We sell servo drives to builders of small packaging and assembly machines, and our customers ask for a motor under the same brand.
We need an AC servo motor with a holding brake and an incremental encoder, made for us under contract.

1. Output: 0.4 kW at 3000 rpm from a three-phase 400 V drive, 3.8 N m peak, 4000 rpm at most.
2. Mounting (existing machines): 80 h7 spigot 4 mm high, four 7 mm holes on a 100 mm circle. Plain 19 k6 shaft end, 35 mm out from the mounting face, first 30 mm free for a clamping hub, M6 thread in its end.
3. Room: 225 mm behind the mounting face, 50 mm from the shaft's axis to each side and below, 110 mm above.
4. Mass: 5.5 kg or less.
5. Shaft load: 392 N radial at the middle of the 30 mm length with 147 N axial, for 20,000 hours at 3000 rpm.
6. Brake: closes when power fails and holds 3 N m. Our drives give it 24 V and up to 1.2 A. It must release hot, at 10 % low voltage.
7. Feedback: 5 V, 2500 lines. The drive must know the rotor's position at switch-on, with the brake still closed.
8. Cables: our sets end in an M23 plug for power and M17 plugs for brake and feedback. They must leave along the motor, not upward.
9. Surroundings: IP65, 0 to 40 °C, no fan.
10. Volume and cost: 20,000 a year, at €190 or less ex works.
11. Maker: a contract builder of small electric motors. Its blanking press frees only one piece a stroke, and final assembly is by hand.

---

**What the machine asks of the shaft**

400 W at 3000 rpm is 400 / (2π × 50) = 1.27 N m, so the 3.8 N m peak is three times the rated torque. The radial load acts 20 mm in front of the mounting face. The brake carries a standing load with the power off, so springs must close it.

A reducer would let the motor be smaller, but even 3:1 means 12,000 rpm at the motor for 4000 at the shaft, plus gears and backlash. I put the rotor straight on the output shaft.

**Brake between the bearings**

From the mounting face rearward come the front bearing (7 to 21 mm), the brake (24.5 to 60.8), the stator stack (70 to 115), the rear bearing (150 to 161) and the encoder (from 170). The cover ends at 201 mm.

The brake could sit behind the rear bearing instead. The motor would be about as long, but the bearing span would shrink from 141.5 to about 100 mm. The front bearing would then carry 392 × 134 / 100 = 525 N, against 392 × 175.5 / 141.5 = 486 N here. The encoder would also ride on a stub some 40 mm longer. In front, the brake bolts to the casting that bolts to the machine, so holding torque bypasses the housing joints. The price is lining dust inside the motor; the bearings are sealed and the winding is potted, but a run of emergency stops must still show that the dust does no harm.

**Bearings that locate once**

A sealed 6204 C3 locates the shaft. Its inner ring lies between a collar and a circlip. Its outer ring stands 0.2 mm proud of the casting, and a 3 mm steel retainer dishes over it as a spring. The aluminium seat grips the ring only to about 70 °C; above that the retainer holds it.

A 6202 floats in the rear shield against a 100 N wave washer. With the axial load, the front bearing sees up to 247 N axially. That makes an equivalent load of about 730 N, and with a rating of 12.7 kN the life is (12,700 / 730)³ million turns, or about 29,000 hours at 3000 rpm.

The 1.27 and 3.8 N m hardly load a C45 shaft. Bending at the 19 mm circlip groove is 392 N × 27 mm = 10.6 N m, or 16 MPa. Even four times that at the groove's notch is 64 MPa, far below the 250 or so that C45 stands in fatigue.

**Twelve wound teeth, eight poles**

A distributed winding has end turns that cross each other, which costs length and hand work. Coils wound by needle on single teeth need bobbins only 6.5 mm high at each end. A lane of 1.5 mm between neighbouring coils passes a 1.3 mm needle.

Four coils of 78 turns make a phase. With 0.85 T assumed in the gap, a phase gives 312 × 2 × 0.85 × 0.045 × 8.04 m/s × 0.866 × 0.966 = 161 V peak at 3000 rpm, or about 114 V rms; the last factor is the loss from staggering the magnet rows. That is 1.1 N m an ampere: 1.2 A rated and 3.5 A peak. At 4000 rpm the winding induces about 265 V between phases, well under the 400 V supply.

Twelve slots and eight poles cog every 15 degrees. Two magnet rows staggered by 7.5 degrees cancel the main part of that. The keyway stands half the stagger off a pole, so one sheet turned over serves both rows. The rotor is 50.5 mm over its aramid band in a 52 mm bore, which leaves 0.75 mm of air. At 4000 rpm a 6.5 g magnet pulls outward with about 26 N; the band carries that at some 6 MPa.

The rotor sheet would fit inside the slug from the stator's bore. A press that frees one piece a stroke can't take both, so each sheet has its own die and we accept the scrap. Half-sheared pegs interlock the sheets as they leave the die.

**Holding the stator when it is hot**

The stator is shrunk into the housing by 0.09 mm, or 0.055 in the widest H7 bore. Aluminium outgrows steel by about 0.0009 mm a degree on 84 mm, so the fit is gone after a rise of roughly 60 to 100 K. A 3 mm dowel therefore takes the torque: 3.8 N m at 42 mm is 90 N, or 13 MPa in shear. Epoxy bonds the stack to the housing and carries heat out of the coils.

**Housings for 20,000 a year**

The cost aim rules out housings milled from solid. The front housing, rear shield, encoder cover and socket risers are die-cast in A380, and only seats, joints and holes are cut.

The middle housing could be cast too. At 97.5 mm long, a draft of 0.8 degrees would leave 1.4 mm a side to bore away. An extrusion in 6063 has no draft and needs no die-casting tool, so it is sawn, bored and tapped.

The registers that centre the bearings on the stator are H7/js6. The front one, 84 mm, has at most 0.046 mm of play, which puts the front bearing 0.023 mm off, against an air gap of 0.75 mm. The cover centres nothing, so its register has 0.1 mm of play.

**A brake that fails shut**

Six springs press the armature on a friction disc, and the disc on a counterplate. Each is 0.9 mm wire with ten coils, compressed 4.4 mm at 9.7 N/mm, which makes 256 N together. Two faces at a mean radius of 24.8 mm hold 2 × 0.35 × 256 × 0.0248 = 4.4 N m, and 3.5 N m if friction falls to 0.28.

Spacers 10.5 mm long set the air gap: less 4.3 mm of armature and 6 mm of disc, 0.2 mm is left. Hot and at 21.6 V the 740 turns give about 415 ampere-turns. I estimate 550 N of pull over the new gap in soft iron, and a sixth less in common sintered steel. The magnet body is therefore pressed from plain soft-magnetic iron powder. As the lining wears the gap grows, and I set the limit at 0.33 mm.

**Position at switch-on**

The encoder is a bought optical unit with 2500 lines. At switch-on the same pairs carry commutation tracks for eight poles, so no movement against the brake is needed. A flat on the shaft's stub, in line with the keyways, fixes it roughly to the magnets. Slots in its tether give 8 degrees each way for trimming.

**Leads and sealing**

Swivel elbow sockets turn the cables along the motor. Facing forward, the brake's elbow would have its mouth at the mounting face, and a machine plate rising more than about 65 mm above the axis would block its plug. It therefore faces rearward, toward the feedback plug that comes the other way. On a riser of 8.3 mm the two plugs' axes would lie 15.4 mm apart, too little for M17 plugs some 22 mm across. The riser is 22.3 mm high, which puts them √(15² + 17.6²) = 23.1 mm apart. The brake's cable then runs on over the feedback socket.

The phase leads run unbroken from the link board to the M23 socket's pins, with slack looped behind the winding. The earth lead ends on a screw inside the power riser. The brake and encoder leads have keyed plugs.

O-rings close the three housing joints and the sockets, and a lip seal runs on the shaft. Ribs inside the walls keep the socket screws' holes blind.

**Built by hand, in sight**

The brake is assembled closed and slid by hand on to the hub, before the rotor is pressed through the front bearing. Its three M4 screws are driven from behind: their heads begin 27.5 mm from the axis and the rotor ends at 25.3, so a driver passes. Circlip and seal follow from the front. The stator unit goes over the rotor, then come shield, encoder and cover. For service the cover comes off with its leads still plugged in.

**Check against the brief**

- Output: 1.27 and 3.8 N m at 1.2 and 3.5 A by calculation. Copper loss is about 20 W with a cold winding, and over a third more when hot, at some 8 A/mm², so the continuous rating without a fan is to be tested. There is no temperature sensor; the drive must guard against overload.
- Mounting and shaft end: met, with an 80 h7 spigot 4 mm high, four 7 mm holes on a 100 mm circle, and a 19 k6 end 35 mm out, 30 mm of it free, with an M6 thread.
- Room: met without the mating plugs, with 201 of 225 mm behind the face, 45 of 50 mm to the sides and below, and 102 of 110 mm above. The power socket's mouth, at 178 mm, leaves 47 mm for its plug and the cable's bend, and many M23 plugs need more. The buyer must give the plug's length; if it doesn't fit, the socket must move.
- Mass: met, at about 4.8 kg of the 5.5 allowed.
- Shaft load: the bearings reach about 29,000 hours by calculation, and 20,000 are asked. Grease and seal life are to be tested.
- Brake torque: met by calculation, 3.5 N m at a friction of 0.28 and about 3.4 with the lining worn, against 3. Current: met, 0.9 A at room temperature and about 1 A at 0 °C, where the drive gives 1.2. Release when hot, at low voltage and with a worn lining: to be tested; it depends on the iron powder.
- Feedback: 5 V and 2500 lines are met. Position at switch-on depends on the drive reading the commutation tracks, which the buyer has yet to confirm. At switch-on they give the rotor's place within a pole pair to 15 degrees, enough to start on.
- Cables: met for direction. Power and brake leave rearward, and feedback forward from 150 mm behind the mounting face. With M17 plugs of 22 mm, an M23 plug of 28 mm and cables of 7 mm, all three pass each other: the M17 plugs clear by 1 mm, the brake's cable bends 3 mm aside past the power plug, and the feedback cable 2 mm past the brake's flange. These sizes are assumed, and 1 mm is little: the buyer's plugs must be measured, and thicker ones need a taller brake riser.
- IP65 and 40 °C: to be tested.
- Maker: met, with one die for each sheet and hand assembly. Volume: not shown. At 180 sheets a motor the press makes 3.6 million strokes a year; its hours and those of assembly must be worked out.
- Cost: not costed; the sum against €190 is due before release. Castings, the extrusion, one bobbin for both ends and bought encoder and sockets serve it; the separate rotor strip works against it.

design.py (build123d, millimetres) builds the pieces and their assembly, and ends with product, the parts list, where each made piece names the folder of its shop programs. Part 1 of 3:

FILE: design.py
"""Flanged AC servo motor, 90 mm frame: 400 V, 0.4 kW, 3000 rpm, with holding brake and incremental encoder."""

import math

from build123d import *


# The motor's own frame: z runs rearward along the shaft from the flange face, y is up.
# A name that ends in _Z is a station along z, one that ends in _Y a height above the shaft.

# ---- Outline
FRAME = 90
FACE = 88                        # across the flange face; the front housing's draft makes up the rest
SIDE_BOW, TOP_BOW = 216, 356     # flanks, top and underside are arcs about centres this far beyond the shaft
CORNER_D, CORNER_R, EDGE_R = 114.5, 3, 1
CHANNEL_R, CHANNEL_FRONT_R, CHANNEL_FLARE = 5.2, 6, 2      # corner channels that clear the mounting bolts
SEAM_Z = 61.5
SHIELD_Z, COVER_Z, END_Z = 159, 167, 201
STOCK, LEAD = 0.5, 0.5           # machining stock on castings; lead-in chamfers

# ---- Mounting face: IEC 60072 flange FF100 with an 80 spigot, shaft end 19 k6, centre hole DIN 332 M6
FLANGE_T, BOLT_R, BOLT_HOLE = 10, 50, 7
SPIGOT_D, SPIGOT_H = 80, 4
POCKET_W, POCKET_IN, POCKET_OUT, POCKET_DEPTH, POCKET_DRAFT, POCKET_ANGLE = 21, 24.8, 37, 8, 4, 30
TIE_R, TIE_ANGLE, TIE_HOLE, TIE_LENGTH = 46.5, 57, 5.5, 65
NOTCH_W, NOTCH_DEPTH = 10.5, 6
SHAFT_D, SHAFT_OUT, SHAFT_USABLE = 19, 35, 30
SPIGOT_FIT, SHAFT_LIMITS = "h7", [0.002, 0.015]                    # ISO 286; the shaft end's limits are k6
CENTRE_MOUTH, CENTRE_BORE, CENTRE_BORE_DEPTH, CENTRE_THREAD = 9.6, 6.4, 5, 16
MARK_R, MARK_L, MARK_DEPTH, MARK_ANGLE = 6.8, 1.4, 0.25, 105       # three notches for the grinder's face driver
SEAL_D, SEAL_W, SEAL_Z, SEAL_RIBS = 35, 7, -3.5, 12
SEAL_TRACK_D = 19.95             # the bearing passes over it without scoring it

# ---- Bearings and registers
FRONT_BEARING, REAR_BEARING = (20, 47, 14), (15, 35, 11)           # 6204 and 6202: bore, outside, width
FRONT_BEARING_Z, REAR_BEARING_Z = 7, 150
RETAINER_Z = FRONT_BEARING_Z + FRONT_BEARING[2]
FRONT_SEAT_D = FRONT_BEARING[1] - 0.02                             # N6, for a C3 bearing: the seat grips the ring to 70 degrees C
DECK_Z = RETAINER_Z - 0.2                                          # the retainer dishes over the outer ring as a spring: 1 kN on the narrowest ring, 3.6 kN on the widest
THROAT_D, RELIEF_D, CLIP_GROOVE_D, CLIP_T = 32, 41, 19, 1.2        # circlip DIN 471 20 x 1.2
REAR_SEAT_D = REAR_BEARING[1] + 0.02                               # the rear bearing floats; an O-ring keeps its ring from creeping round
CREEP_RING_Z, CREEP_GROOVE_D = 153.5, 37.5
WAVE_D, WAVE_W, WAVE_T, WAVE_FREE, WAVE_GAP, WAVE_SQUEEZE = 34.6, 3.6, 0.45, 2.7, 1.5, 0.2      # three waves: 85 N/mm, 100 N and 1100 MPa as fitted
REGISTER_L, REAR_REGISTER_D, COVER_PLAY = 5, 80, 0.1               # the two registers that centre the bearings on the stator fit H7/js6; only the cover's has play
CORD, GROOVE_DEPTH, GROOVE_W, GROOVE_START = 1.5, 1.15, 2, 1.2     # O-ring cord and its groove
FRONT_WALL, ROOM_R, HUB_R, BOSS_D, RIB_W, PAD_W, PAD_T, PILOT_Z = 4, 39.4, 27, 8, 3.5, 27, 3, 26
SHOULDER_SLOT_R, SHOULDER_SLOT_ARC, SHOULDER_SLOT_W = 20.4, 42, 2.6      # six slots core out the bearing's shoulder
SHOULDER_CORE_R, SHOULDER_CORE_ANGLE, SHOULDER_CORE_D, SHOULDER_FLOOR_Z = 46.15, 32.4, 7.6, 7.5
TUBE_BORE, WINDING_BORE = 79, 82                                   # the wider bore keeps 2.5 from the link board's copper
SOCKET_RIB_W, FRONT_RIB_R, TUBE_RIB_R = 5.5, 36.7, 35.5            # ribs under the sockets' screws keep their holes blind
WEB_T, RIM_R, REAR_HUB_R, REAR_RIB_W, SHAFT_HOLE = 4, 36.5, 21.5, 3, 16
SHIELD_INSET, SHIELD_NOTCH_W, SHIELD_SEAT = 0.2, 9.5, 2.8
COVER_INSET, COVER_END_INSET, COVER_EDGE, COVER_WALL = 0.4, 1.1, 1.2, 3
PAD_CORE, PAD_CORE_D = (24.5, 37.3), 5
COVER_NOTCH_W, COVER_SEAT, COVER_ANGLE = 8, 7, 90 - TIE_ANGLE

# ---- Stator: 12 teeth, 78 turns of 0.425 wire on each
STATOR_D, BORE_D, SHEET_T, SHEETS, TEETH, STACK_Z = 84, 52, 0.5, 90, 12, 70
STACK_L = SHEETS * SHEET_T
STACK_END_Z = STACK_Z + STACK_L
STATOR_SHRINK = 0.09             # it centres the stack; a dowel clocks it and takes the torque, and the potting bonds it to the housing
DOWEL_D, DOWEL_L, DOWEL_R, DOWEL_Z, KEYWAY_DEPTH = 3, 4, 40.8, 76, 1.5
TOOTH_W, TOOTH_ROOT, SLOT_FLOOR, SLOT_MOUTH, TIP_T, FLUTE_D = 7, 28.2, 37, 2, 1, 2
PEG_D, PEG_H, PEG_GRIP, PEGS, STATOR_PEG_R = 2, 0.3, 0.02, 6, 39       # half-sheared pegs interlock the sheets of each stack
LINER_T, LINER_R, CUFF_L, CUFF_W = 0.25, 0.25, 3, 10.8                 # the liner's cuffs stand out of the stack behind the bobbins' cheeks
SEPARATOR_T, SEPARATOR_IN, SEPARATOR_OUT = 0.5, 27.5, 37.9
BOBBIN_T, BOBBIN_LEG, BOBBIN_HEAD, BOBBIN_TOP, BOBBIN_DRAFT = 0.8, 5, 1.5, 6.5, 0.6
NEEDLE_LANE, LANE_DRAFT = 1.5, 1                                       # the winding needle, 1.3 across, runs between neighbouring coils and inner cheeks
BOBBIN_PLAY = LINER_T + 0.1
BOBBIN_LEAN = BOBBIN_LEG * math.tan(math.radians(BOBBIN_DRAFT))
WIRE_D, POST_D, POST_L = 0.425, 2.5, 4.5
TERMINAL_R, TERMINAL_ANGLE, TERMINAL_D, TERMINAL_SINK, TERMINAL_OUT = 37.1, 4, 1, 3.5, 0.6
WRAP_L, TERMINAL_COLLAR_D, TERMINAL_COLLAR_T, TERMINAL_GRIP = 1, 1.8, 0.3, 0.1
TERMINAL_KNURLS, TERMINAL_KNURL_W = 12, 0.16                           # the knurl's crests bite into the moulded hole
BOARD_D, BOARD_BORE, BOARD_T, BOARD_HOLE = 78, 54, 1.6, 1.3
BOARD_Z = STACK_END_Z + BOBBIN_TOP + WRAP_L + TERMINAL_COLLAR_T
PHASE_ANGLES, PHASE_LEAD_D = (75, 105, 135), 1.6
POTTING_COVER, POTTING_NOSE_R = 1, 39

# ---- Rotor: 8 poles in two staggered rows
CORE_D, POLES, STAGGER, POLE_RIB_W, POLE_RIB_H, ROTOR_PEG_R = 44, 8, 7.5, 1, 0.8, 17
MAGNET_T, MAGNET_EDGE, MAGNET_ARC, BAND_T = 3, 1, 42, 0.25
RING_D, RING_BORE, RING_T, RING_HOLE, RING_HOLES = 48, 20.1, 7, 3, 12
COLLAR_D, HUB_SEAT_D, CORE_SEAT_D, TAIL_SHAFT_D, NECK_D, STUB_D = 26, 22, 20, 19.5, 12, 8
PRESS, K_FIT, HUB_FIT, STUB_PLAY, STUB_MOUTH, BORE_LEAD = 0.04, 0.01, 0.03, 0.02, 5, 0.4
CORE_BORE_LIMITS = [-0.04, 0.02]                                               # the widest punched bore still grips the shaft
KEY_W, KEY_SINK, KEY_RISE, HUB_KEY_L, CORE_KEY_L = 6, 3.5, 2.8, 10, 40         # DIN 6885 A 6 x 6

# ---- Brake: 2 faces x 256 N x 24.8 mm hold 4.4 N m on a lining of friction 0.35, and 3.5 N m down to 0.28
# At 130 degrees C and 21.6 V the coil gives 415 ampere-turns. In soft iron they pull 550 N over the new gap, 440 N over 0.27 and 320 N over 0.35,
# in common sintered steel a sixth less; the lining may wear until the gap is 0.33
BRAKE_D, BRAKE_BORE, BRAKE_BOLT_R, BRAKE_PLAY = 72, 28, 31, 0.2
BRAKE_R = (BRAKE_D - BRAKE_PLAY) / 2
RETAINER_T, FOOT_H, FOOT_W, BRAKE_BODY_T, AIR_GAP, ARMATURE_T, DISC_T, PLATE_T = 3, 3.7, 9, 23, 0.2, 4.3, 6, 2.8
BRAKE_Z = DECK_Z + FOOT_H        # three feet stand on the housing, clear of the retainer
POLE_Z = BRAKE_Z + BRAKE_BODY_T
DISC_Z = POLE_Z + AIR_GAP + ARMATURE_T
PLATE_Z = DISC_Z + DISC_T
WINDOW_IN, WINDOW_OUT, WINDOW_DEPTH, HEADER_SLOT_W = 19.6, 26.7, 17.5, 7.5
SPOOL_T, SPOOL_PLAY, SPOOL_L, TONGUE_W, TONGUE_R = 0.8, 0.15, 17, 7, 35
SPRINGS, SPRING_D, SPRING_WIRE, SPRING_COILS, SPRING_FREE, SPRING_HOLE, SPRING_DEPTH = 6, 5, 0.9, 10, 18.6, 5.5, 14
SPRING_R = (WINDOW_OUT + BRAKE_R) / 2
SPACER_D, SPACER_BORE, SPACER_PLAY, SPACER_SEAT_D, SPACER_SEAT_DEPTH, SPACER_SPIGOT_D, SPACER_SPIGOT_L = 6.5, 3.2, 0.3, 5, 4.5, 4.9, 3.5
HEAD_NOTCH_W, DISC_D, LINING_BORE, LINING_RELIEF, DISC_DRAFT = 8, 54, 45, 0.4, 1
HUB_L, HUB_FLATS, HUB_CORNER_R, HUB_PLAY, HUB_NOSE_L, HUB_NOSE_IN, HUB_LAND = 10.4, 32, 2.5, 0.06, 1.8, 1.3, 0.2       # the closed brake has 0.5 degrees of play
HUB_Z = DISC_Z + 0.5
BRAKE_SCREW_ANGLE, RETAINER_ANGLE, SPACER_ANGLE, SPRING_ANGLE = POCKET_ANGLE, POCKET_ANGLE + 60, 110, 10

# ---- Encoder
ENCODER_Z, ENCODER_D, ENCODER_L, STUB_L, ENCODER_SCREW_Z = 170, 44, 16, 12, 188
STUB_FLAT_Y, STUB_FLAT_L = 3.5, 9        # in line with the keyways, so that the encoder's U track stands to the magnets
TETHER_R, TETHER_T, TETHER_BOSS_D, CODE_DISC_D = 29, 0.3, 8, 36
TETHER_SWING = 8                 # degrees each way, to trim the commutation
PLUG_X, PLUG_Y, PLUG_W, PLUG_H, PLUG_PITCH = 7, 10, 10.6, 3, 1.25

# ---- Sockets
SOCKET_W, SOCKET_SCREWS, SOCKET_BORE, NECK_BORE, SOCKET_SEAL_D = 26, 19.5, 16, 15.4, 21
SEAT_W, SEAT_R, SEAT_Y = 28, 3.5, 44
BRAKE_SOCKET = (0, 66.3, 31.5)             # x, height of the flange's underside, station; the brake's plug passes over the encoder's
POWER_SOCKET = (-13, 57, 140)
ENCODER_SOCKET = (15, 48.7, 180.5)
BRAKE_WAY_D, POWER_WAY_D, ENCODER_WAY_D, POWER_WAY_X, EARTH_X = 10, 8, 17, -9.4, -17.5      # each way passes its plug or pins
SIGNAL_FOOT, SIGNAL_BLOCK, SIGNAL_COLLAR, SIGNAL_COLLAR_D = 4, 10.3, 13.7, 23.5
SIGNAL_NECK_D, SIGNAL_MOUTH_H, SIGNAL_BARREL_L = 21, 25.5, 17
SIGNAL_RING_D, SIGNAL_RING_L, SIGNAL_NOSE_D, SIGNAL_NOSE_L, SIGNAL_MOUTH_D = 20.3, 7, 16.4, 7, 13.2
SIGNAL_PIN_D, SIGNAL_PIN_R, KNURLS = 1, 3.6, 48
SIGNAL_SEAM, SIGNAL_INDEX_W, SIGNAL_INDEX_H, INSERT_KEY_W = 2, 2, 1.5, 1.6
POWER_FOOT, POWER_COLLAR, POWER_COLLAR_D, POWER_NECK_D, POWER_TOP = 2.5, 11.4, 24.4, 23.2, 39.6
POWER_MOUTH_H, POWER_BARREL_L, POWER_RING_D, POWER_RING_L, POWER_MOUTH_D = 27.5, 22, 23, 16, 19
POWER_PIN_D, POWER_PIN_R, EARTH_PIN_ANGLE = 2, 5, 135
INSERT_L, PIN_TAIL_D, PIN_TAIL, PIN_OUT, CAVITY_RIM, CAVITY_DEPTH = 9, 1.6, 2, 6, 0.75, 1
BRAKE_HEADER_Y, BRAKE_HEADER, BRAKE_PLUG, BRAKE_PLUG_SINK = 29, (6.5, 4.6, 9), (5, 3, 13.5), 5.5
BRAKE_PITCH, BRAKE_LEAD_D = 2.5, 1.2
CRIMP_D, CRIMP_L, CRIMP_BORE, CRIMP_DEPTH = 2.6, 4.5, 1.3, 4       # the power pins' barrels, for 0.5 to 0.75 mm2
SLEEVE_D, SLEEVE_L, SLEEVE_BORE = 4.5, 6.5, 2.7                    # creepage and clearance round each phase's crimp by IEC 60664-1
POWER_BARREL_BORE, SHELL_KEY_W, INSERT_PLAY, INSERT_LEAD = 17, 1.3, 0.05, 0.3
POWER_LEAD_R, POWER_BEND_H, EARTH_LEAD_R, EARTH_LEAD_ANGLE = 2, 12, 6.6, -47       # the insulated leads in the elbow's neck
EARTH_CLIP_T, EARTH_CLIP_W = 0.4, 1.8
LUG_T, LUG_ARM, WASHER_T, WASHER_D = 0.5, 4.9, 0.5, 7
GROMMET_WALL, GROMMET_GRIP, GROMMET_RIM, GROMMET_L = 0.5, 0.15, 0.8, 6.5

# ---- Threads and their depths. Every screw goes in with threadlocker: M5 at 3 N m, M4 at 2, M3 at 0.8
PITCH = {3: 0.5, 4: 0.7, 5: 0.8, 6: 1}
CLEARANCE = {3: 3.4, 4: 4.5, 5: 5.5}
SOCKET_THREAD, RETAINER_THREAD, BRAKE_THREAD, SPACER_THREAD, TIE_THREAD, STUB_THREAD = 5.5, 8, 10.5, 13, 15, 11.5

LOW = (Align.CENTER, Align.CENTER, Align.MIN)


def polar(r, angle):
    return r * math.cos(math.radians(angle)), r * math.sin(math.radians(angle))


def tan(angle):
    return math.tan(math.radians(angle))


def circle_of(r, count, angle):
    return [polar(r, angle + 360 * k / count) for k in range(count)]


def socket_screws(socket):
    """x and z of a socket's four screws."""
    return [(socket[0] + i * SOCKET_SCREWS / 2, socket[2] + j * SOCKET_SCREWS / 2) for i, j in ((-1, -1), (1, -1), (1, 1), (-1, 1))]


def upward(x, y, z):
    """A place on top of the motor, with its own z up and its own y toward the shaft end."""
    return Plane((x, y, z), x_dir=(1, 0, 0), z_dir=(0, 1, 0)).location


def drill_depth(d, thread):
    return thread + 3 * PITCH[d]


# ---------------------------------------------------------------- Sketches and cutters

def polygon(*points, on=Plane.XY):
    """A polygon of (x, y) corners; a third number rounds that corner."""
    with BuildSketch(on) as sketch:
        with BuildLine():
            Polyline(*[p[:2] for p in points], close=True)
        make_face()
        for x, y, radius in (p for p in points if len(p) > 2):
            fillet(sketch.vertices().sort_by_distance((x, y, 0))[0], radius)
    return sketch.sketch


def profile(*points):
    """A half section of (radius, z) corners, to be revolved."""
    return polygon(*points, on=Plane.XZ)


def band(inner, outer, start, end):
    return profile((inner, start), (outer, start), (outer, end), (inner, end))


def bowed_square(across, z=0):
    with BuildSketch(Plane.XY.offset(z)) as sketch:
        Circle(CORNER_D / 2 + (across - FACE) / 2)
        for k, bow in enumerate(2 * (SIDE_BOW, TOP_BOW)):
            with Locations(polar(bow, 90 * k)):
                Circle(bow + across / 2, mode=Mode.INTERSECT)
    return sketch.sketch


def flange_outline(across, z):
    with BuildSketch(Plane.XY.offset(z)) as sketch:
        add(bowed_square(across))
        fillet(sketch.vertices(), CORNER_R)
    return sketch.sketch


def body_outline(across, channel, z):
    """The bowed square, less a flared channel behind each mounting hole."""
    flank = 45 + CHANNEL_FLARE
    root = BOLT_R - channel / math.sin(math.radians(flank))
    reach, side = polar(30, flank)
    with BuildSketch(Plane.XY.offset(z)) as sketch:
        add(bowed_square(across))
        with PolarLocations(0, 4, 45):
            add(polygon((root, 0, channel), (root + reach, -side), (root + reach, side)), mode=Mode.SUBTRACT)
        fillet(sketch.vertices().sort_by_distance((0, 0, 0))[-8:], EDGE_R)
    return sketch.sketch


def flange_notches(z):
    """Four notches for the housing screws' heads, each open to the nearest side."""
    with BuildSketch(Plane.XY.offset(z)) as sketch:
        for k, centre in enumerate(circle_of(TIE_R, 4, TIE_ANGLE)):
            with Locations(Location(centre, 90 * (k + 1)) * Pos(NOTCH_W / 2, 0)):
                SlotCenterToCenter(NOTCH_W, NOTCH_W)
    return sketch.sketch


def shoulder_notches(angle, width, z):
    """Four notches for screw heads that take away the shoulder beside each channel."""
    with BuildSketch(Plane.XY.offset(z)) as sketch:
        with PolarLocations(0, 4):
            with Locations(tuple(v - width / 2 for v in polar(TIE_R, angle))):
                RectangleRounded(2 * width, 2 * width, width / 2, align=(Align.MIN, Align.MIN))
    return sketch.sketch


def rim_notches(width, angle):
    with BuildSketch() as sketch:
        with PolarLocations(BRAKE_BOLT_R + width / 2, 3, angle):
            SlotCenterToCenter(width, width)
    return sketch.sketch


def keyed_bore(d, undersize=0):
    with BuildSketch() as sketch:
        Circle((d - undersize) / 2)
        RectangleRounded(KEY_W + 0.05, d / 2 + KEY_RISE, 0.3, align=(Align.CENTER, Align.MIN))
    return sketch.sketch


def tapped(d, thread):
    """A tapped hole that runs down from z = 0 and ends in the drill's point."""
    core, depth = (d - PITCH[d]) / 2, drill_depth(d, thread)
    with BuildPart() as hole:
        revolve(profile((0, 0), (d / 2, 0), (d / 2, -thread), (core, -thread), (core, -depth), (0, -depth - core / tan(70))), Axis.Z)
    return hole.part


def register(d, z, way, play=0):
    """Corners of a spigot with its O-ring groove, from its shoulder at z to its end."""
    r = (d - play) / 2
    root = d / 2 - GROOVE_DEPTH
    steps = [(r, 0), (r, GROOVE_START), (root, GROOVE_START), (root, GROOVE_START + GROOVE_W), (r, GROOVE_START + GROOVE_W),
             (r, REGISTER_L - LEAD), (r - LEAD, REGISTER_L)]
    return [(radius, z + way * along) for radius, along in steps]


def socket_seat(socket, shift=0):
    """The milled flat under a socket's riser."""
    with BuildSketch(upward(socket[0], SEAT_Y, socket[2] - shift)) as sketch:
        RectangleRounded(SEAT_W, SEAT_W, SEAT_R)
    return sketch.sketch


def socket_rib(x, inner, z, draft=0):
    """The section of a rib on the inside of the top wall."""
    with BuildSketch(Plane.XY.offset(z)) as sketch:
        with Locations((x, inner)):
            Rectangle(SOCKET_RIB_W + 2 * draft, 10)
        Circle(inner - draft, mode=Mode.SUBTRACT)
    return sketch.sketch


# ---------------------------------------------------------------- Housings

def front_across(z):
    return FACE + (FRAME - FACE) * z / SEAM_Z


def front_outside():
    """The outside of the front casting, with its machining stock."""
    face, back = -SPIGOT_H - STOCK, SEAM_Z + STOCK
    with BuildPart() as part:
        loft([flange_outline(front_across(z), z) for z in (-STOCK, FLANGE_T)], ruled=True)
        loft([body_outline(front_across(FLANGE_T), CHANNEL_FRONT_R, FLANGE_T), body_outline(front_across(back), CHANNEL_R, back)], ruled=True)
        nose, tail = SPIGOT_D / 2 + STOCK, STATOR_D / 2 + STOCK
        revolve(profile((0, face), (nose - 0.1, face), (nose + 0.1, -STOCK), (0, -STOCK)), Axis.Z)
        revolve(profile((0, back), (tail - 0.18, back), (tail - 0.25, back + REGISTER_L), (0, back + REGISTER_L)), Axis.Z)
        with BuildSketch(Plane.XY.offset(face)) as pockets:
            with PolarLocations(POCKET_OUT, 3, POCKET_ANGLE):
                Rectangle(POCKET_OUT, POCKET_W)
            Circle(POCKET_OUT, mode=Mode.INTERSECT)
            Circle(POCKET_IN, mode=Mode.SUBTRACT)
            fillet(pockets.vertices().filter_by(lambda v: abs(v.Y) > 1), 1.2)
        extrude(amount=POCKET_DEPTH + STOCK, taper=POCKET_DRAFT, mode=Mode.SUBTRACT)
        extrude(flange_notches(-STOCK), amount=NOTCH_DEPTH + STOCK, taper=2, mode=Mode.SUBTRACT)
        with PolarLocations(BOLT_R, 4, 45):
            with Locations((0, 0, -STOCK)):
                Cone(BOLT_HOLE / 2 - 0.2, BOLT_HOLE / 2 - 0.7, FLANGE_T + STOCK, align=LOW, mode=Mode.SUBTRACT)
        seal = SEAL_D / 2 - STOCK
        revolve(profile((0, face), (seal, face), (seal - 0.4, SEAL_Z + SEAL_W - STOCK, 1), (0, SEAL_Z + SEAL_W - STOCK)), Axis.Z, mode=Mode.SUBTRACT)
    return part.part


def front_room():
    """The core of the front casting: brake room, bearing seat and six bays between the ribs."""
    mouth, floor, deck = SEAM_Z + REGISTER_L + STOCK, FRONT_WALL - SPIGOT_H, DECK_Z + STOCK
    seat = FRONT_BEARING[1] / 2 - STOCK
    with BuildPart() as part:
        revolve(profile((0, mouth), (ROOM_R, mouth), (ROOM_R - (mouth - floor) * tan(0.8), floor, 1.5), (HUB_R + 0.6, floor, 1.5), (HUB_R, deck),
                        (seat + 0.1, deck), (seat - 0.3, FRONT_BEARING_Z + STOCK, 1), (0, FRONT_BEARING_Z + STOCK)), Axis.Z)
        with BuildSketch(Plane.XY.offset(FRONT_BEARING_Z + 1)):
            with PolarLocations(0, 6, POCKET_ANGLE):
                SlotArc(Edge.make_circle(SHOULDER_SLOT_R, start_angle=-SHOULDER_SLOT_ARC / 2, end_angle=SHOULDER_SLOT_ARC / 2), SHOULDER_SLOT_W)
        extrude(amount=floor - FRONT_BEARING_Z - 1, taper=3)
        with BuildSketch(Plane.XY.offset(floor - 1)):
            with PolarLocations((HUB_R + ROOM_R) / 2, 3, POCKET_ANGLE):
                Rectangle(24, PAD_W)
            Circle(HUB_R - 1, mode=Mode.SUBTRACT)
        extrude(amount=POCKET_DEPTH - SPIGOT_H + PAD_T - floor + 1, taper=3, mode=Mode.SUBTRACT)
        with BuildSketch(Plane.XY.offset(deck)):
            with PolarLocations(BRAKE_BOLT_R, 6, POCKET_ANGLE):
                Circle(BOSS_D / 2)
                Rectangle(BRAKE_BOLT_R - HUB_R + 1.5, BOSS_D, align=(Align.MAX, Align.CENTER))
            with PolarLocations(ROOM_R - 2, 6, POCKET_ANGLE):
                Rectangle(10, RIB_W)
        extrude(amount=floor - deck - 1, taper=-1.5, mode=Mode.SUBTRACT)
        with BuildSketch(Plane.XY.offset(deck - 1)):
            with PolarLocations(BRAKE_D / 2 - STOCK + 2, 6, POCKET_ANGLE):
                Rectangle(4.4, RIB_W - 0.2)
        extrude(amount=PILOT_Z - deck + 1, taper=2, mode=Mode.SUBTRACT)
        rib_end = BRAKE_SOCKET[2] + (SOCKET_SCREWS + SOCKET_RIB_W) / 2
        for x in (-SOCKET_SCREWS / 2, SOCKET_SCREWS / 2):
            loft([socket_rib(x, FRONT_RIB_R, z, (rib_end - z) * tan(0.8)) for z in (floor - 1, rib_end)], ruled=True, mode=Mode.SUBTRACT)
    return part.part


def shoulder_cores(r, angle, start, end, root, tip):
    """Tapered pins that core four shoulders out."""
    with BuildPart() as part:
        with PolarLocations(r, 4, angle):
            with Locations((0, 0, min(start, end))):
                Cone(*((root / 2, tip / 2) if start < end else (tip / 2, root / 2)), abs(end - start), align=LOW)
    return part.part


def front_pins():
    """The front casting's long cores: two sets that meet in the screw holes, and one in the other shoulders."""
    back = SEAM_Z + STOCK
    return [*[shoulder_cores(TIE_R, TIE_ANGLE, start, (NOTCH_DEPTH + back) / 2, TIE_HOLE - 0.3, TIE_HOLE - 1) for start in (NOTCH_DEPTH, back)],
            shoulder_cores(SHOULDER_CORE_R, SHOULDER_CORE_ANGLE, back, SHOULDER_FLOOR_Z, SHOULDER_CORE_D, SHOULDER_CORE_D - 1.8)]


def front_casting():
    with BuildPart() as part:
        add(front_outside())
        add([front_room(), *front_pins()], mode=Mode.SUBTRACT)
    return part.part


def front_bore():
    """Corners of the seal seat, throat and bearing seat, from the spigot face inward."""
    seal, seat, floor = SEAL_D / 2, FRONT_SEAT_D / 2, SEAL_Z + SEAL_W
    return [(seal + LEAD, -SPIGOT_H), (seal, LEAD - SPIGOT_H), (seal, floor), (THROAT_D / 2, floor), (THROAT_D / 2, FRONT_BEARING_Z - 1),
            (RELIEF_D / 2, FRONT_BEARING_Z - 1), (RELIEF_D / 2, FRONT_BEARING_Z), (seat, FRONT_BEARING_Z), (seat, DECK_Z - LEAD), (seat + LEAD, DECK_Z),
            (BRAKE_D / 2, DECK_Z), (BRAKE_D / 2, PILOT_Z - LEAD), (BRAKE_D / 2 + LEAD, PILOT_Z)]


def make_front_housing():
    nose, end = SPIGOT_D / 2, SEAM_Z + REGISTER_L
    with BuildPart() as part:
        add(front_casting())
        revolve(profile((0, -SPIGOT_H), (nose - LEAD, -SPIGOT_H), (nose, LEAD - SPIGOT_H), (nose, 0), (CORNER_D, 0), (CORNER_D, -10), (0, -10)), Axis.Z, mode=Mode.SUBTRACT)
        revolve(profile((CORNER_D, SEAM_Z), *register(STATOR_D, SEAM_Z, 1), (0, end), (0, end + 5), (CORNER_D, end + 5)), Axis.Z, mode=Mode.SUBTRACT)
        revolve(profile((0, -SPIGOT_H), *front_bore(), (0, PILOT_Z)), Axis.Z, mode=Mode.SUBTRACT)
        with PolarLocations(BOLT_R, 4, 45):
            Cylinder(BOLT_HOLE / 2, 3 * FLANGE_T, mode=Mode.SUBTRACT)
        with PolarLocations(TIE_R, 4, TIE_ANGLE):
            Cylinder(TIE_HOLE / 2, 2 * end, mode=Mode.SUBTRACT)
        with Locations((0, 0, DECK_Z)):
            with PolarLocations(BRAKE_BOLT_R, 3, BRAKE_SCREW_ANGLE):
                add(tapped(4, BRAKE_THREAD), mode=Mode.SUBTRACT)
            with PolarLocations(BRAKE_BOLT_R, 3, RETAINER_ANGLE):
                add(tapped(3, RETAINER_THREAD), mode=Mode.SUBTRACT)
        extrude(socket_seat(BRAKE_SOCKET), amount=3, mode=Mode.SUBTRACT)
        with Locations(*[upward(x, SEAT_Y, z) for x, z in socket_screws(BRAKE_SOCKET)]):
            add(tapped(3, SOCKET_THREAD), mode=Mode.SUBTRACT)
        with Locations(upward(BRAKE_SOCKET[0], SEAT_Y, BRAKE_SOCKET[2])):
            Cylinder(BRAKE_WAY_D / 2, 16, mode=Mode.SUBTRACT)
    return part.part


TUBE_L = SHIELD_Z - SEAM_Z
TUBE_RIB_X = POWER_SOCKET[0] + SOCKET_SCREWS / 2
TUBE_RIB_Z = POWER_SOCKET[2] - (SOCKET_SCREWS + SOCKET_RIB_W) / 2 - SEAM_Z        # in the housing's own frame


def make_stator_housing():
    seat, rear, shoulder = STATOR_D / 2, REAR_REGISTER_D / 2, STACK_END_Z - SEAM_Z
    with BuildPart() as part:
        extrude(body_outline(FRAME, CHANNEL_R, 0), amount=TUBE_L)
        revolve(profile((0, 0), (seat + LEAD, 0), (seat, 2 * LEAD), (seat, shoulder), (WINDING_BORE / 2, shoulder), (WINDING_BORE / 2, TUBE_RIB_Z),
                        (TUBE_BORE / 2, TUBE_RIB_Z), (TUBE_BORE / 2, TUBE_L - REGISTER_L - LEAD),
                        (rear, TUBE_L - REGISTER_L - LEAD), (rear, TUBE_L - 2 * LEAD), (rear + LEAD, TUBE_L), (0, TUBE_L)), Axis.Z, mode=Mode.SUBTRACT)
        extrude(socket_rib(TUBE_RIB_X, TUBE_RIB_R, TUBE_RIB_Z), amount=TUBE_L - REGISTER_L - LEAD - TUBE_RIB_Z)
        with PolarLocations(TIE_R, 4, TIE_ANGLE):
            Cylinder((5 - PITCH[5]) / 2, 2 * TUBE_L, mode=Mode.SUBTRACT)
            with Locations((0, 0, 0), (0, 0, TUBE_L)):
                Cylinder(5 / 2, 2 * TIE_THREAD, mode=Mode.SUBTRACT)
        extrude(socket_seat(POWER_SOCKET, SEAM_Z), amount=3, mode=Mode.SUBTRACT)
        with Locations(*[upward(x, SEAT_Y, z - SEAM_Z) for x, z in [*socket_screws(POWER_SOCKET), (EARTH_X, POWER_SOCKET[2])]]):
            add(tapped(3, SOCKET_THREAD), mode=Mode.SUBTRACT)
        with Locations(upward(POWER_WAY_X, SEAT_Y, POWER_SOCKET[2] - SEAM_Z)):
            Cylinder(POWER_WAY_D / 2, 20, mode=Mode.SUBTRACT)
        with Locations(upward(0, -FRAME / 2, DOWEL_Z - SEAM_Z)):
            Cylinder(DOWEL_D / 2, 2 * DOWEL_L, mode=Mode.SUBTRACT)
    return part.part


SHIELD_T = COVER_Z - SHIELD_Z
REAR_HUB_Z = REAR_BEARING_Z - 1 - SHIELD_Z                         # these four in the shield's own frame
WEB_Z = REAR_BEARING_Z + REAR_BEARING[2] + WAVE_GAP - SHIELD_Z
BOSS_Z = ENCODER_Z - SHIELD_Z
SHIELD_END = SHIELD_T + REGISTER_L


def shield_casting():
    """The rear shield as cast."""
    rim, seat, back = REAR_REGISTER_D / 2 + STOCK, REAR_BEARING[1] / 2 - STOCK, SHIELD_T + STOCK
    front, end, hub = -REGISTER_L - STOCK, SHIELD_END + STOCK, REAR_HUB_Z - STOCK
    with BuildPart() as part:
        loft([body_outline(FRAME, CHANNEL_R, -STOCK), body_outline(FRAME - 2 * SHIELD_INSET, CHANNEL_R + SHIELD_INSET, back)], ruled=True)
        revolve(band(0, RIM_R + 1, -STOCK, back), Axis.Z, mode=Mode.SUBTRACT)
        revolve(profile((0, WEB_Z - STOCK), (seat - 0.4, WEB_Z - STOCK, 1), (seat + 0.1, hub), (REAR_HUB_R, hub), (REAR_HUB_R + 0.5, WEB_Z, 1.5),
                        (RIM_R - 0.5, WEB_Z, 1.5), (RIM_R, front), (rim - 0.1, front), (rim + 0.1, -STOCK), (rim + 0.1, back), (rim - 0.1, end),
                        (RIM_R, end), (RIM_R - 0.3, WEB_Z + WEB_T, 1.5), (0, WEB_Z + WEB_T)), Axis.Z)
        with BuildSketch(Plane.XY.offset(WEB_Z + 1)):
            with PolarLocations((REAR_HUB_R + RIM_R) / 2, 6, 30):
                Rectangle(RIM_R - REAR_HUB_R + 4, REAR_RIB_W + 0.6)
        extrude(amount=-WEB_Z - 4, taper=2.5)
        with BuildSketch(Plane.XY.offset(WEB_Z + 1)):
            with PolarLocations(TETHER_R, 2):
                Circle(TETHER_BOSS_D / 2)
        extrude(amount=BOSS_Z + STOCK - WEB_Z - 1, taper=3)
        extrude(shoulder_notches(TIE_ANGLE, SHIELD_NOTCH_W, back), amount=SHIELD_SEAT - back, taper=2, mode=Mode.SUBTRACT)
        with PolarLocations(TIE_R, 4, COVER_ANGLE):
            with Locations((0, 0, SHIELD_T / 2)):
                Cone(1.25, 1.55, SHIELD_T + 2 * STOCK, mode=Mode.SUBTRACT)
    return part.part


def make_rear_shield():
    seat = REAR_SEAT_D / 2
    with BuildPart() as part:
        add(shield_casting())
        revolve(profile((CORNER_D, 0), *register(REAR_REGISTER_D, 0, -1), (RIM_R - 2, -REGISTER_L), (RIM_R - 2, -20), (CORNER_D, -20)), Axis.Z, mode=Mode.SUBTRACT)
        revolve(profile((CORNER_D, SHIELD_T), *register(REAR_REGISTER_D, SHIELD_T, 1, COVER_PLAY), (RIM_R - 2, SHIELD_END), (RIM_R - 2, BOSS_Z), (0, BOSS_Z), (0, 20),
                        (CORNER_D, 20)), Axis.Z, mode=Mode.SUBTRACT)
        revolve(profile((0, -20), (REAR_HUB_R + 1, -20), (REAR_HUB_R + 1, REAR_HUB_Z), (seat + LEAD, REAR_HUB_Z), (seat, REAR_HUB_Z + LEAD), (seat, WEB_Z),
                        (SHAFT_HOLE / 2, WEB_Z), (SHAFT_HOLE / 2, BOSS_Z), (0, BOSS_Z)), Axis.Z, mode=Mode.SUBTRACT)
        revolve(band(0, CREEP_GROOVE_D / 2, *[CREEP_RING_Z - SHIELD_Z + way * GROOVE_W / 2 for way in (-1, 1)]), Axis.Z, mode=Mode.SUBTRACT)
        for r, count, angle, d in ((TIE_R, 4, TIE_ANGLE, TIE_HOLE), (TIE_R, 4, COVER_ANGLE, 4), (TETHER_R, 2, 0, 3)):
            with PolarLocations(r, count, angle):
                Cylinder(d / 2, 2 * SHIELD_END, mode=Mode.SUBTRACT)
    return part.part


COVER_L = END_Z - COVER_Z


def cover_room():
    room, floor = REAR_REGISTER_D / 2 - STOCK, COVER_L - COVER_WALL
    with BuildPart() as part:
        revolve(profile((0, -STOCK), (room, -STOCK), (room - floor * tan(1.2), floor, 2), (0, floor)), Axis.Z)
    return part.part


def cover_pins():
    """They core the shoulders that carry no screw; the one under the socket is short."""
    long = shoulder_cores(SHOULDER_CORE_R - 0.7, 90 - SHOULDER_CORE_ANGLE, -STOCK, COVER_L - COVER_WALL - 1, 6.6, 4.4).solids().sort_by_distance((*PAD_CORE, 0))[1:]
    return [*long, pad_core(-STOCK, 6.5)]


def pad_core(start, end):
    with BuildPart() as part:
        with BuildSketch(Plane.XY.offset(start)):
            with Locations(PAD_CORE):
                Circle(PAD_CORE_D / 2)
        extrude(amount=end - start, taper=3)
    return part.part


def cover_well(above=3):
    """The side core that forms the way for the encoder's leads."""
    x, top, z = ENCODER_SOCKET
    with BuildPart() as part:
        with BuildSketch(upward(x, top + above, z - COVER_Z)):
            Circle(ENCODER_WAY_D / 2 + above * tan(2))
        extrude(amount=-above - 20, taper=2)
    return part.part


def cover_casting():
    """The encoder cover as cast."""
    x, top, z = ENCODER_SOCKET
    insets = ((COVER_INSET, -STOCK), (COVER_END_INSET, COVER_L - COVER_EDGE), (COVER_END_INSET + COVER_EDGE, COVER_L))
    with BuildPart() as part:
        loft([body_outline(FRAME - 2 * inset, CHANNEL_R + inset, at) for inset, at in insets], ruled=True)
        with BuildSketch(Plane.XY.offset(-STOCK)):
            with Locations((x - 0.3, top + STOCK + 0.5)):
                RectangleRounded(SOCKET_W + 0.6, 12, 1, align=(Align.CENTER, Align.MAX))
        extrude(amount=z - COVER_Z + SOCKET_W / 2 + 2 * STOCK, taper=1)
        extrude(shoulder_notches(COVER_ANGLE, COVER_NOTCH_W + 1, COVER_L), amount=COVER_SEAT - COVER_L, taper=1, mode=Mode.SUBTRACT)
        add([cover_room(), *cover_pins(), pad_core(COVER_L, COVER_L - 13), cover_well()], mode=Mode.SUBTRACT)
    return part.part


def make_encoder_cover():
    x, top, z = ENCODER_SOCKET
    seat = REAR_REGISTER_D / 2
    with BuildPart() as part:
        add(cover_casting())
        revolve(profile((0, -5), (CORNER_D, -5), (CORNER_D, 0), (seat + LEAD, 0), (seat, 2 * LEAD), (seat, REGISTER_L + LEAD), (0, REGISTER_L + LEAD)), Axis.Z, mode=Mode.SUBTRACT)
        with PolarLocations(TIE_R, 4, COVER_ANGLE):
            Cylinder(CLEARANCE[4] / 2, 2 * COVER_SEAT + 2, mode=Mode.SUBTRACT)
        with Locations(upward(x, top, z - COVER_Z)):
            Box(2 * SOCKET_W, 2 * SOCKET_W, 3, align=LOW, mode=Mode.SUBTRACT)
        with Locations(*[upward(sx, top, sz - COVER_Z) for sx, sz in socket_screws(ENCODER_SOCKET)]):
            add(tapped(3, SOCKET_THREAD), mode=Mode.SUBTRACT)
    return part.part


def riser(height):
    """A die-cast block between housing and socket, with a recess for an O-ring underneath."""
    with BuildPart() as part:
        with BuildSketch():
            RectangleRounded(SOCKET_W, SOCKET_W, 1.2)
        extrude(amount=height, taper=0.8)
        bore = SOCKET_BORE / 2
        revolve(profile((0, 0), (SOCKET_SEAL_D / 2 + 0.05, 0), (SOCKET_SEAL_D / 2, GROOVE_DEPTH), (bore + height * tan(2), GROOVE_DEPTH), (bore, height), (0, height)),
                Axis.Z, mode=Mode.SUBTRACT)
        with GridLocations(SOCKET_SCREWS, SOCKET_SCREWS, 2, 2):
            Cone(CLEARANCE[3] / 2 + height * tan(1), CLEARANCE[3] / 2, height, align=LOW, mode=Mode.SUBTRACT)
    return part.part


def make_brake_riser():
    return riser(BRAKE_SOCKET[1] - SEAT_Y)


def make_power_riser():
    return riser(POWER_SOCKET[1] - SEAT_Y)


# ---------------------------------------------------------------- Stator

HALF_SLOT = 180 / TEETH
PHASE_GAP = NEEDLE_LANE / 2 / math.cos(math.radians(HALF_SLOT))    # each coil's share of the lane, square to its tooth
TERMINALS = [polar(TERMINAL_R, way * TERMINAL_ANGLE) for way in (-1, 1)]
SEPARATOR_PLACE = Pos(0, SEPARATOR_T / 2, 0) * Rot(90, 0, 0)       # on edge in the middle of its slot


def slot_side():
    """Corners of a slot that lies along x: mouth, tooth tip, root, floor and the floor's middle."""
    flank = [Vector(x, TOOTH_W / 2).rotate(Axis.Z, -HALF_SLOT) for x in (TOOTH_ROOT, SLOT_FLOOR)]
    return [(BORE_D / 2 - 1, -SLOT_MOUTH / 2), (BORE_D / 2 + TIP_T, -SLOT_MOUTH / 2), *[(p.X, p.Y) for p in flank], (SLOT_FLOOR / math.cos(math.radians(HALF_SLOT)), 0)]


def both_sides(side):
    return [*side, *[(x, -y, *more) for x, y, *more in side[-2::-1]]]


def stator_slots():
    with BuildSketch() as sketch:
        with PolarLocations(0, TEETH, HALF_SLOT):
            add(polygon(*both_sides(slot_side())))
    return sketch.sketch


def stator_keyway():
    with BuildSketch() as sketch:
        with Locations((0, -STATOR_D / 2)):
            Rectangle(DOWEL_D + 0.05, 2 * KEYWAY_DEPTH)
    return sketch.sketch


def stator_section():
    with BuildSketch() as sketch:
        Circle((STATOR_D + STATOR_SHRINK) / 2)
        Circle(BORE_D / 2, mode=Mode.SUBTRACT)
        add([stator_slots(), stator_keyway()], mode=Mode.SUBTRACT)
        with PolarLocations(STATOR_D / 2, TEETH // 2, 30):
            Circle(FLUTE_D / 2, mode=Mode.SUBTRACT)
    return sketch.sketch


def lamination(section, peg_r):
    """A sheet whose pegs are pressed into the pits of the next."""
    with BuildPart() as part:
        extrude(section, amount=SHEET_T)
        with PolarLocations(peg_r, PEGS):
            Cylinder(PEG_D / 2, PEG_H, align=LOW, mode=Mode.SUBTRACT)
            with Locations((0, 0, SHEET_T)):
                Cylinder((PEG_D + PEG_GRIP) / 2, PEG_H, align=LOW)
    return part.part


def make_stator_lamination():
    return lamination(stator_section(), STATOR_PEG_R)


def make_slot_liner():
    """Polyester film that covers tips, flanks and floor of a slot from end to end; the bobbins' legs lap over it."""
    mouth, tip, *bends = slot_side()
    with BuildPart() as part:
        with BuildSketch() as section:
            outside = add(polygon(*both_sides([tip, *[(*p, LINER_R + LINER_T) for p in bends]])))
            add(offset(outside, -LINER_T, kind=Kind.INTERSECTION, mode=Mode.PRIVATE), mode=Mode.SUBTRACT)
            add(polygon(*both_sides([mouth, tip, (tip[0] + 1, 0)])), mode=Mode.SUBTRACT)
        extrude(amount=STACK_L / 2, both=True)
        with BuildSketch():
            add(section.sketch)
            with Locations((bends[-1][0], 0)):
                Rectangle(4, CUFF_W, mode=Mode.INTERSECT)
        extrude(amount=STACK_L / 2 + CUFF_L, both=True)
    return part.part


def make_phase_separator():
    """A strip of polyester film between the two coils of a slot; it stands out beyond the bobbins at both ends."""
    with BuildPart() as part:
        with BuildSketch():
            with Locations(((SEPARATOR_IN + SEPARATOR_OUT) / 2, 0)):
                RectangleRounded(SEPARATOR_OUT - SEPARATOR_IN, STACK_L + 2 * (BOBBIN_TOP + POTTING_COVER), 1)
        extrude(amount=SEPARATOR_T)
    return part.part


def sector(inner, outer, gap, z):
    """One tooth's share of the slots between two distances from the shaft, less a gap on each side."""
    edge = lambda x: x * tan(HALF_SLOT) - gap
    return polygon((inner, -edge(inner)), (outer, -edge(outer)), (outer, edge(outer)), (inner, edge(inner)), on=Plane.XY.offset(z))


def bobbin_lean(z):
    return -z * tan(BOBBIN_DRAFT)


def winding_room():
    """What the coil fills between the bobbin's cheeks."""
    inner, outer, core = TOOTH_ROOT + BOBBIN_PLAY + BOBBIN_T, SLOT_FLOOR - BOBBIN_PLAY - BOBBIN_T, TOOTH_W / 2 + BOBBIN_PLAY + BOBBIN_T
    with BuildPart() as part:
        extrude(polygon((inner + BOBBIN_LEAN, -BOBBIN_LEG), (outer - BOBBIN_LEAN, -BOBBIN_LEG), (outer - bobbin_lean(BOBBIN_TOP), BOBBIN_TOP),
                        (inner + bobbin_lean(BOBBIN_TOP), BOBBIN_TOP), on=Plane.XZ), amount=12, both=True)
        extrude(polygon((-core - BOBBIN_LEAN, -BOBBIN_LEG), (core + BOBBIN_LEAN, -BOBBIN_LEG), (core, BOBBIN_HEAD, BOBBIN_HEAD), (-core, BOBBIN_HEAD, BOBBIN_HEAD), on=Plane.YZ),
                amount=STATOR_D, both=True, mode=Mode.SUBTRACT)
    return part.part


def needle_lanes():
    """The needle's way past the inner cheek, in the slot on each side of a tooth."""
    top = NEEDLE_LANE / 2
    foot = top + (BOBBIN_LEG + BOBBIN_TOP) * tan(LANE_DRAFT)
    with BuildPart() as part:
        for way in (-1, 1):
            extrude(polygon((-foot, -BOBBIN_LEG), (foot, -BOBBIN_LEG), (top, BOBBIN_TOP), (-top, BOBBIN_TOP),
                            on=Plane.YZ.rotated((0, 0, way * HALF_SLOT)).offset(BORE_D / 2)), amount=(SLOT_FLOOR - BORE_D / 2) / 2)
    return part.part


def terminal_holes():
    with BuildPart() as part:
        with Locations(*[(x, y, BOBBIN_TOP - TERMINAL_SINK) for x, y in TERMINALS]):
            Cylinder(TERMINAL_D / 2, TERMINAL_SINK, align=LOW)
    return part.part

def make_bobbin_half():
    """It straddles a tooth from the stack's end at z = 0; the tooth points along x. Two posts on the outer cheek take the terminal pins."""
    tooth = TOOTH_W / 2 + BOBBIN_PLAY
    with BuildPart() as part:
        loft([sector(TOOTH_ROOT + BOBBIN_PLAY + bobbin_lean(z), SLOT_FLOOR - BOBBIN_PLAY - bobbin_lean(z), gap, z)
              for z, gap in ((-BOBBIN_LEG, 0.5), (BOBBIN_TOP, 0.35))], ruled=True)
        with Locations(*[(x, y, BOBBIN_TOP - POST_L) for x, y in TERMINALS]):
            Cone(POST_D / 2 - POST_L * tan(1), POST_D / 2, POST_L, align=LOW)
        add([winding_room(), needle_lanes(), terminal_holes()], mode=Mode.SUBTRACT)
        extrude(polygon((-tooth - BOBBIN_LEAN, -BOBBIN_LEG), (tooth + BOBBIN_LEAN, -BOBBIN_LEG), (tooth, 0), (-tooth, 0), on=Plane.YZ),
                amount=STATOR_D, both=True, mode=Mode.SUBTRACT)
    return part.part


def make_terminal_pin():
    """It stands in its post from z = 0; the wire is wrapped under its collar, and the link board lies on it."""
    r, collar, under, over = TERMINAL_D / 2, TERMINAL_COLLAR_D / 2, WRAP_L, WRAP_L + TERMINAL_COLLAR_T
    tip = over + BOARD_T + TERMINAL_OUT
    with BuildPart() as part:
        revolve(profile((0, -TERMINAL_SINK), (r - 0.2, -TERMINAL_SINK), (r + TERMINAL_GRIP / 2, 0.4 - TERMINAL_SINK), (r + TERMINAL_GRIP / 2, 0), (r, 0), (r, under), (collar, under),
                        (collar, over), (r, over), (r, tip - 0.5), (r - 0.3, tip), (0, tip)), Axis.Z)
        with BuildSketch():
            with PolarLocations(r + TERMINAL_GRIP / 2, TERMINAL_KNURLS):
                Rectangle(TERMINAL_KNURL_W, TERMINAL_KNURL_W, rotation=45)
        extrude(amount=-TERMINAL_SINK, mode=Mode.SUBTRACT)
    return part.part


COIL_IN, COIL_OUT = TOOTH_ROOT + BOBBIN_PLAY + BOBBIN_T + BOBBIN_LEAN, SLOT_FLOOR - BOBBIN_PLAY - BOBBIN_T - BOBBIN_LEAN
COIL_CORE = TOOTH_W / 2 + BOBBIN_PLAY + BOBBIN_T + BOBBIN_LEAN


def coil_body(grow=0):
    core, length = COIL_CORE - grow, STACK_L + 2 * BOBBIN_HEAD
    with BuildPart() as part:
        for x in (COIL_IN - grow, COIL_OUT + grow):
            build = x * tan(HALF_SLOT) - PHASE_GAP - COIL_CORE
            with BuildSketch(Plane.YZ.offset(x)):
                RectangleRounded(2 * (COIL_CORE + build), length + 2 * build, BOBBIN_HEAD + build)
        loft(ruled=True)
        with BuildSketch(Plane.YZ):
            RectangleRounded(2 * core, length - 2 * grow, BOBBIN_HEAD - grow)
        extrude(amount=STATOR_D, mode=Mode.SUBTRACT)
    return part.part


def make_stator_coil():
    """Each end of the wire rises over the cheek and is wrapped twice round its pin."""
    top, rise = STACK_L / 2 + BOBBIN_TOP, COIL_OUT - 0.5
    with BuildPart() as part:
        add(coil_body())
        for x, y in TERMINALS:
            with BuildLine() as tail:
                FilletPolyline((rise, y, top - 1.5), (rise, y, top + WRAP_L / 2), (x, y, top + WRAP_L / 2), radius=WIRE_D)
            with BuildSketch(Plane.XY.offset(top - 1.5)):
                with Locations((rise, y)):
                    Circle(WIRE_D / 2)
            sweep(path=tail.line)
            with Locations((x, y, top)):
                Cylinder(TERMINAL_D / 2 + WIRE_D, WRAP_L, align=LOW)
                Cylinder(TERMINAL_D / 2, WRAP_L, align=LOW, mode=Mode.SUBTRACT)
    return part.part


def make_link_board():
    with BuildPart() as part:
        with BuildSketch():
            Circle(BOARD_D / 2)
            Circle(BOARD_BORE / 2, mode=Mode.SUBTRACT)
            with Locations(*circle_of(TERMINAL_R, TEETH, -TERMINAL_ANGLE), *circle_of(TERMINAL_R, TEETH, TERMINAL_ANGLE), *[polar(TERMINAL_R, angle) for angle in PHASE_ANGLES]):
                Circle(BOARD_HOLE / 2, mode=Mode.SUBTRACT)
        extrude(amount=BOARD_T)
    return part.part


def make_stator_potting():
    """Epoxy, poured under vacuum round a mandrel in the bore: it fills the slots and encloses end turns, pins and link board."""
    bore, front, back, step = BORE_D / 2, STACK_Z - BOBBIN_TOP - POTTING_COVER, SEAM_Z + TUBE_RIB_Z, SEAM_Z + REGISTER_L + LEAD
    middle, top, bobbin = STACK_Z + STACK_L / 2, STACK_END_Z + BOBBIN_TOP, make_bobbin_half()
    with BuildPart() as tooth:
        add([Pos(0, 0, STACK_END_Z) * bobbin, Pos(0, 0, STACK_Z) * Rot(180, 0, 0) * bobbin, Pos(0, 0, middle) * coil_body(0.15)])
        with Locations(*[(x, y, top) for x, y in TERMINALS]):
            Cylinder(TERMINAL_D / 2 + WIRE_D, WRAP_L + TERMINAL_COLLAR_T, align=LOW)
            Cylinder(TERMINAL_D / 2 + 0.1, 2 * (BOARD_Z + BOARD_T + TERMINAL_OUT - top))
            with Locations((-1.1, 0, 0)):
                Box(1.8, WIRE_D + 0.1, 1.8)
    with BuildPart() as part:
        revolve(profile((bore, front), (POTTING_NOSE_R, front), (POTTING_NOSE_R, step), (STATOR_D / 2, step), (STATOR_D / 2, STACK_END_Z),
                        (WINDING_BORE / 2, STACK_END_Z), (WINDING_BORE / 2, back), (bore, back)), Axis.Z)
        revolve(band(BOARD_BORE / 2, BOARD_D / 2, BOARD_Z, BOARD_Z + BOARD_T), Axis.Z, mode=Mode.SUBTRACT)
        extrude(Pos(0, 0, STACK_Z) * stator_section(), amount=STACK_L, mode=Mode.SUBTRACT)
        with Locations(*[(x, y, STACK_END_Z) for x, y in circle_of(STATOR_PEG_R, PEGS, 0)]):
            Cylinder((PEG_D + PEG_GRIP) / 2, PEG_H, align=LOW, mode=Mode.SUBTRACT)
        with Locations(*[(*polar(TERMINAL_R, angle), BOARD_Z + BOARD_T) for angle in PHASE_ANGLES]):
            Cylinder(PHASE_LEAD_D / 2, back - BOARD_Z, align=LOW, mode=Mode.SUBTRACT)
        with Locations(upward(0, -DOWEL_R - DOWEL_L, DOWEL_Z)):
            add(make_stator_dowel(), mode=Mode.SUBTRACT)
        with Locations((0, 0, middle)):
            with PolarLocations(0, TEETH, HALF_SLOT):
                add([make_slot_liner(), SEPARATOR_PLACE * make_phase_separator()], mode=Mode.SUBTRACT)
        with PolarLocations(0, TEETH):
            add(tooth.part, mode=Mode.SUBTRACT)
    return part.part


# ---------------------------------------------------------------- Rotor

RING_Z = STACK_Z - RING_T
SHAFT_END_Z = ENCODER_Z + STUB_L
KEYS = ((HUB_SEAT_D, (HUB_Z + RING_Z) / 2, HUB_KEY_L), (CORE_SEAT_D, STACK_Z + STACK_L / 2, CORE_KEY_L))      # seat, middle, length

# Each step of the shaft: diameter, start
SHAFT_STEPS = [
    (SHAFT_D + K_FIT, -SHAFT_OUT, SHAFT_USABLE - SHAFT_OUT),
    (FRONT_BEARING[0] + K_FIT, SHAFT_USABLE - SHAFT_OUT, RETAINER_Z),
    (COLLAR_D, RETAINER_Z, HUB_Z),
    (HUB_SEAT_D - HUB_FIT, HUB_Z, RING_Z),
    (CORE_SEAT_D + PRESS, RING_Z, STACK_END_Z + RING_T + 1),
    (TAIL_SHAFT_D, STACK_END_Z + RING_T + 1, REAR_BEARING_Z),
    (REAR_BEARING[0] + K_FIT, REAR_BEARING_Z, REAR_BEARING_Z + REAR_BEARING[2] + 1),
    (NECK_D, REAR_BEARING_Z + REAR_BEARING[2] + 1, ENCODER_Z),
    (STUB_D - STUB_PLAY, ENCODER_Z, SHAFT_END_Z),
]


def shaft_outline():
    """Corners of the shaft from its drive end rearward; each outer edge has its chamfer, but for the square shoulder that a coupling stops on."""
    corners = []
    for k, (d, start, end) in enumerate(SHAFT_STEPS):
        r = d / 2
        before = SHAFT_STEPS[k - 1][0] / 2 if k else 0
        after = SHAFT_STEPS[k + 1][0] / 2 if k + 1 < len(SHAFT_STEPS) else 0
        if before > r or k == 1:
            corners.append((r, start))
        else:
            edge = 0.8 if k == 0 else 0.3
            corners += [(r - edge, start), (r, start + edge)]
        if after > r:
            corners.append((r, end))
        elif r - after < 2 * LEAD:
            corners.append((r, end - 1))
        else:
            corners += [(r, end - 0.3), (r - 0.3, end)]
    return corners


def make_shaft():
    with BuildPart() as part:
        revolve(profile((0, -SHAFT_OUT), *shaft_outline(), (0, SHAFT_END_Z)), Axis.Z)
        revolve(band(SEAL_TRACK_D / 2, COLLAR_D, SHAFT_USABLE - SHAFT_OUT, FRONT_BEARING_Z), Axis.Z, mode=Mode.SUBTRACT)
        revolve(band(CLIP_GROOVE_D / 2, COLLAR_D, FRONT_BEARING_Z - CLIP_T - 0.1, FRONT_BEARING_Z), Axis.Z, mode=Mode.SUBTRACT)
        with Locations(Pos(0, 0, -SHAFT_OUT) * Rot(180, 0, 0)):
            add(tapped(6, CENTRE_THREAD), mode=Mode.SUBTRACT)
        cone = (CENTRE_MOUTH - CENTRE_BORE) / 2 / tan(30)
        revolve(profile((0, -SHAFT_OUT), (CENTRE_MOUTH / 2, -SHAFT_OUT), (CENTRE_BORE / 2, cone - SHAFT_OUT), (CENTRE_BORE / 2, CENTRE_BORE_DEPTH - SHAFT_OUT),
                        (0, CENTRE_BORE_DEPTH + CENTRE_BORE / 2 / tan(70) - SHAFT_OUT)), Axis.Z, mode=Mode.SUBTRACT)
        with Locations((0, 0, SHAFT_END_Z)):
            add(tapped(4, STUB_THREAD), mode=Mode.SUBTRACT)
            Cone(0, STUB_MOUTH / 2, STUB_MOUTH / 2 / tan(30), align=(Align.CENTER, Align.CENTER, Align.MAX), mode=Mode.SUBTRACT)
        for seat, middle, length in KEYS:
            with BuildSketch(upward(0, seat / 2 - KEY_SINK, middle)):
                SlotOverall(length, KEY_W, rotation=90)
            extrude(amount=KEY_W, mode=Mode.SUBTRACT)
        with Locations(upward(0, STUB_FLAT_Y, SHAFT_END_Z)):
            Box(STUB_D, 2 * STUB_FLAT_L, STUB_D, align=LOW, mode=Mode.SUBTRACT)
        with BuildSketch(Plane.XY.offset(-SHAFT_OUT)):
            with PolarLocations(MARK_R, 3, MARK_ANGLE):
                SlotCenterToCenter(MARK_L, 2 * MARK_DEPTH)
        extrude(amount=MARK_DEPTH - 0.02, taper=45, mode=Mode.SUBTRACT)
    return part.part


def rotor_section():
    """The keyway stands half the stagger off a pole, so the front stack is the rear one turned over."""
    with BuildSketch() as sketch:
        Circle(CORE_D / 2)
        with PolarLocations(CORE_D / 2, POLES, 180 / POLES + STAGGER / 2):
            Rectangle(2 * POLE_RIB_H, POLE_RIB_W)
        add(keyed_bore(CORE_SEAT_D), mode=Mode.SUBTRACT)
    return sketch.sketch


def make_rotor_lamination():
    return lamination(rotor_section(), ROTOR_PEG_R)


def make_magnet():
    r, half = CORE_D / 2, MAGNET_ARC / 2
    with BuildPart() as part:
        with BuildSketch():
            with BuildLine():
                ThreePointArc(polar(r, -half), (r, 0), polar(r, half))
                Line(polar(r, half), polar(r + MAGNET_EDGE, half))
                ThreePointArc(polar(r + MAGNET_EDGE, half), (r + MAGNET_T, 0), polar(r + MAGNET_EDGE, -half))
                Line(polar(r + MAGNET_EDGE, -half), polar(r, -half))
            make_face()
        extrude(amount=STACK_L / 2 - 0.2)
    return part.part


def make_rotor_band():
    with BuildPart() as part:
        revolve(band(CORE_D / 2 + MAGNET_T, CORE_D / 2 + MAGNET_T + BAND_T, 0, STACK_L), Axis.Z)
    return part.part


def make_balance_ring():
    """Its holes take the last sheet's pegs and the balancing putty."""
    bore, rim = RING_BORE / 2, RING_D / 2
    with BuildPart() as part:
        revolve(profile((bore + BORE_LEAD, 0), (rim, 0), (rim, RING_T), (bore, RING_T), (bore, BORE_LEAD)), Axis.Z)
        with PolarLocations(ROTOR_PEG_R, RING_HOLES):
            Hole(RING_HOLE / 2)
    return part.part


def key(length):
    with BuildPart() as part:
        with BuildSketch():
            SlotOverall(length, KEY_W, rotation=90)
        extrude(amount=KEY_W)
    return part.part


def make_hub_key():
    return key(HUB_KEY_L)


def make_core_key():
    return key(CORE_KEY_L)


# ---------------------------------------------------------------- Brake and bearing retainer

COUNTERSINK_D, COUNTERSUNK_HEAD_D = 6.9, 6.72      # for ISO 10642 M3
HEAD_SINK = (COUNTERSINK_D - COUNTERSUNK_HEAD_D) / 2
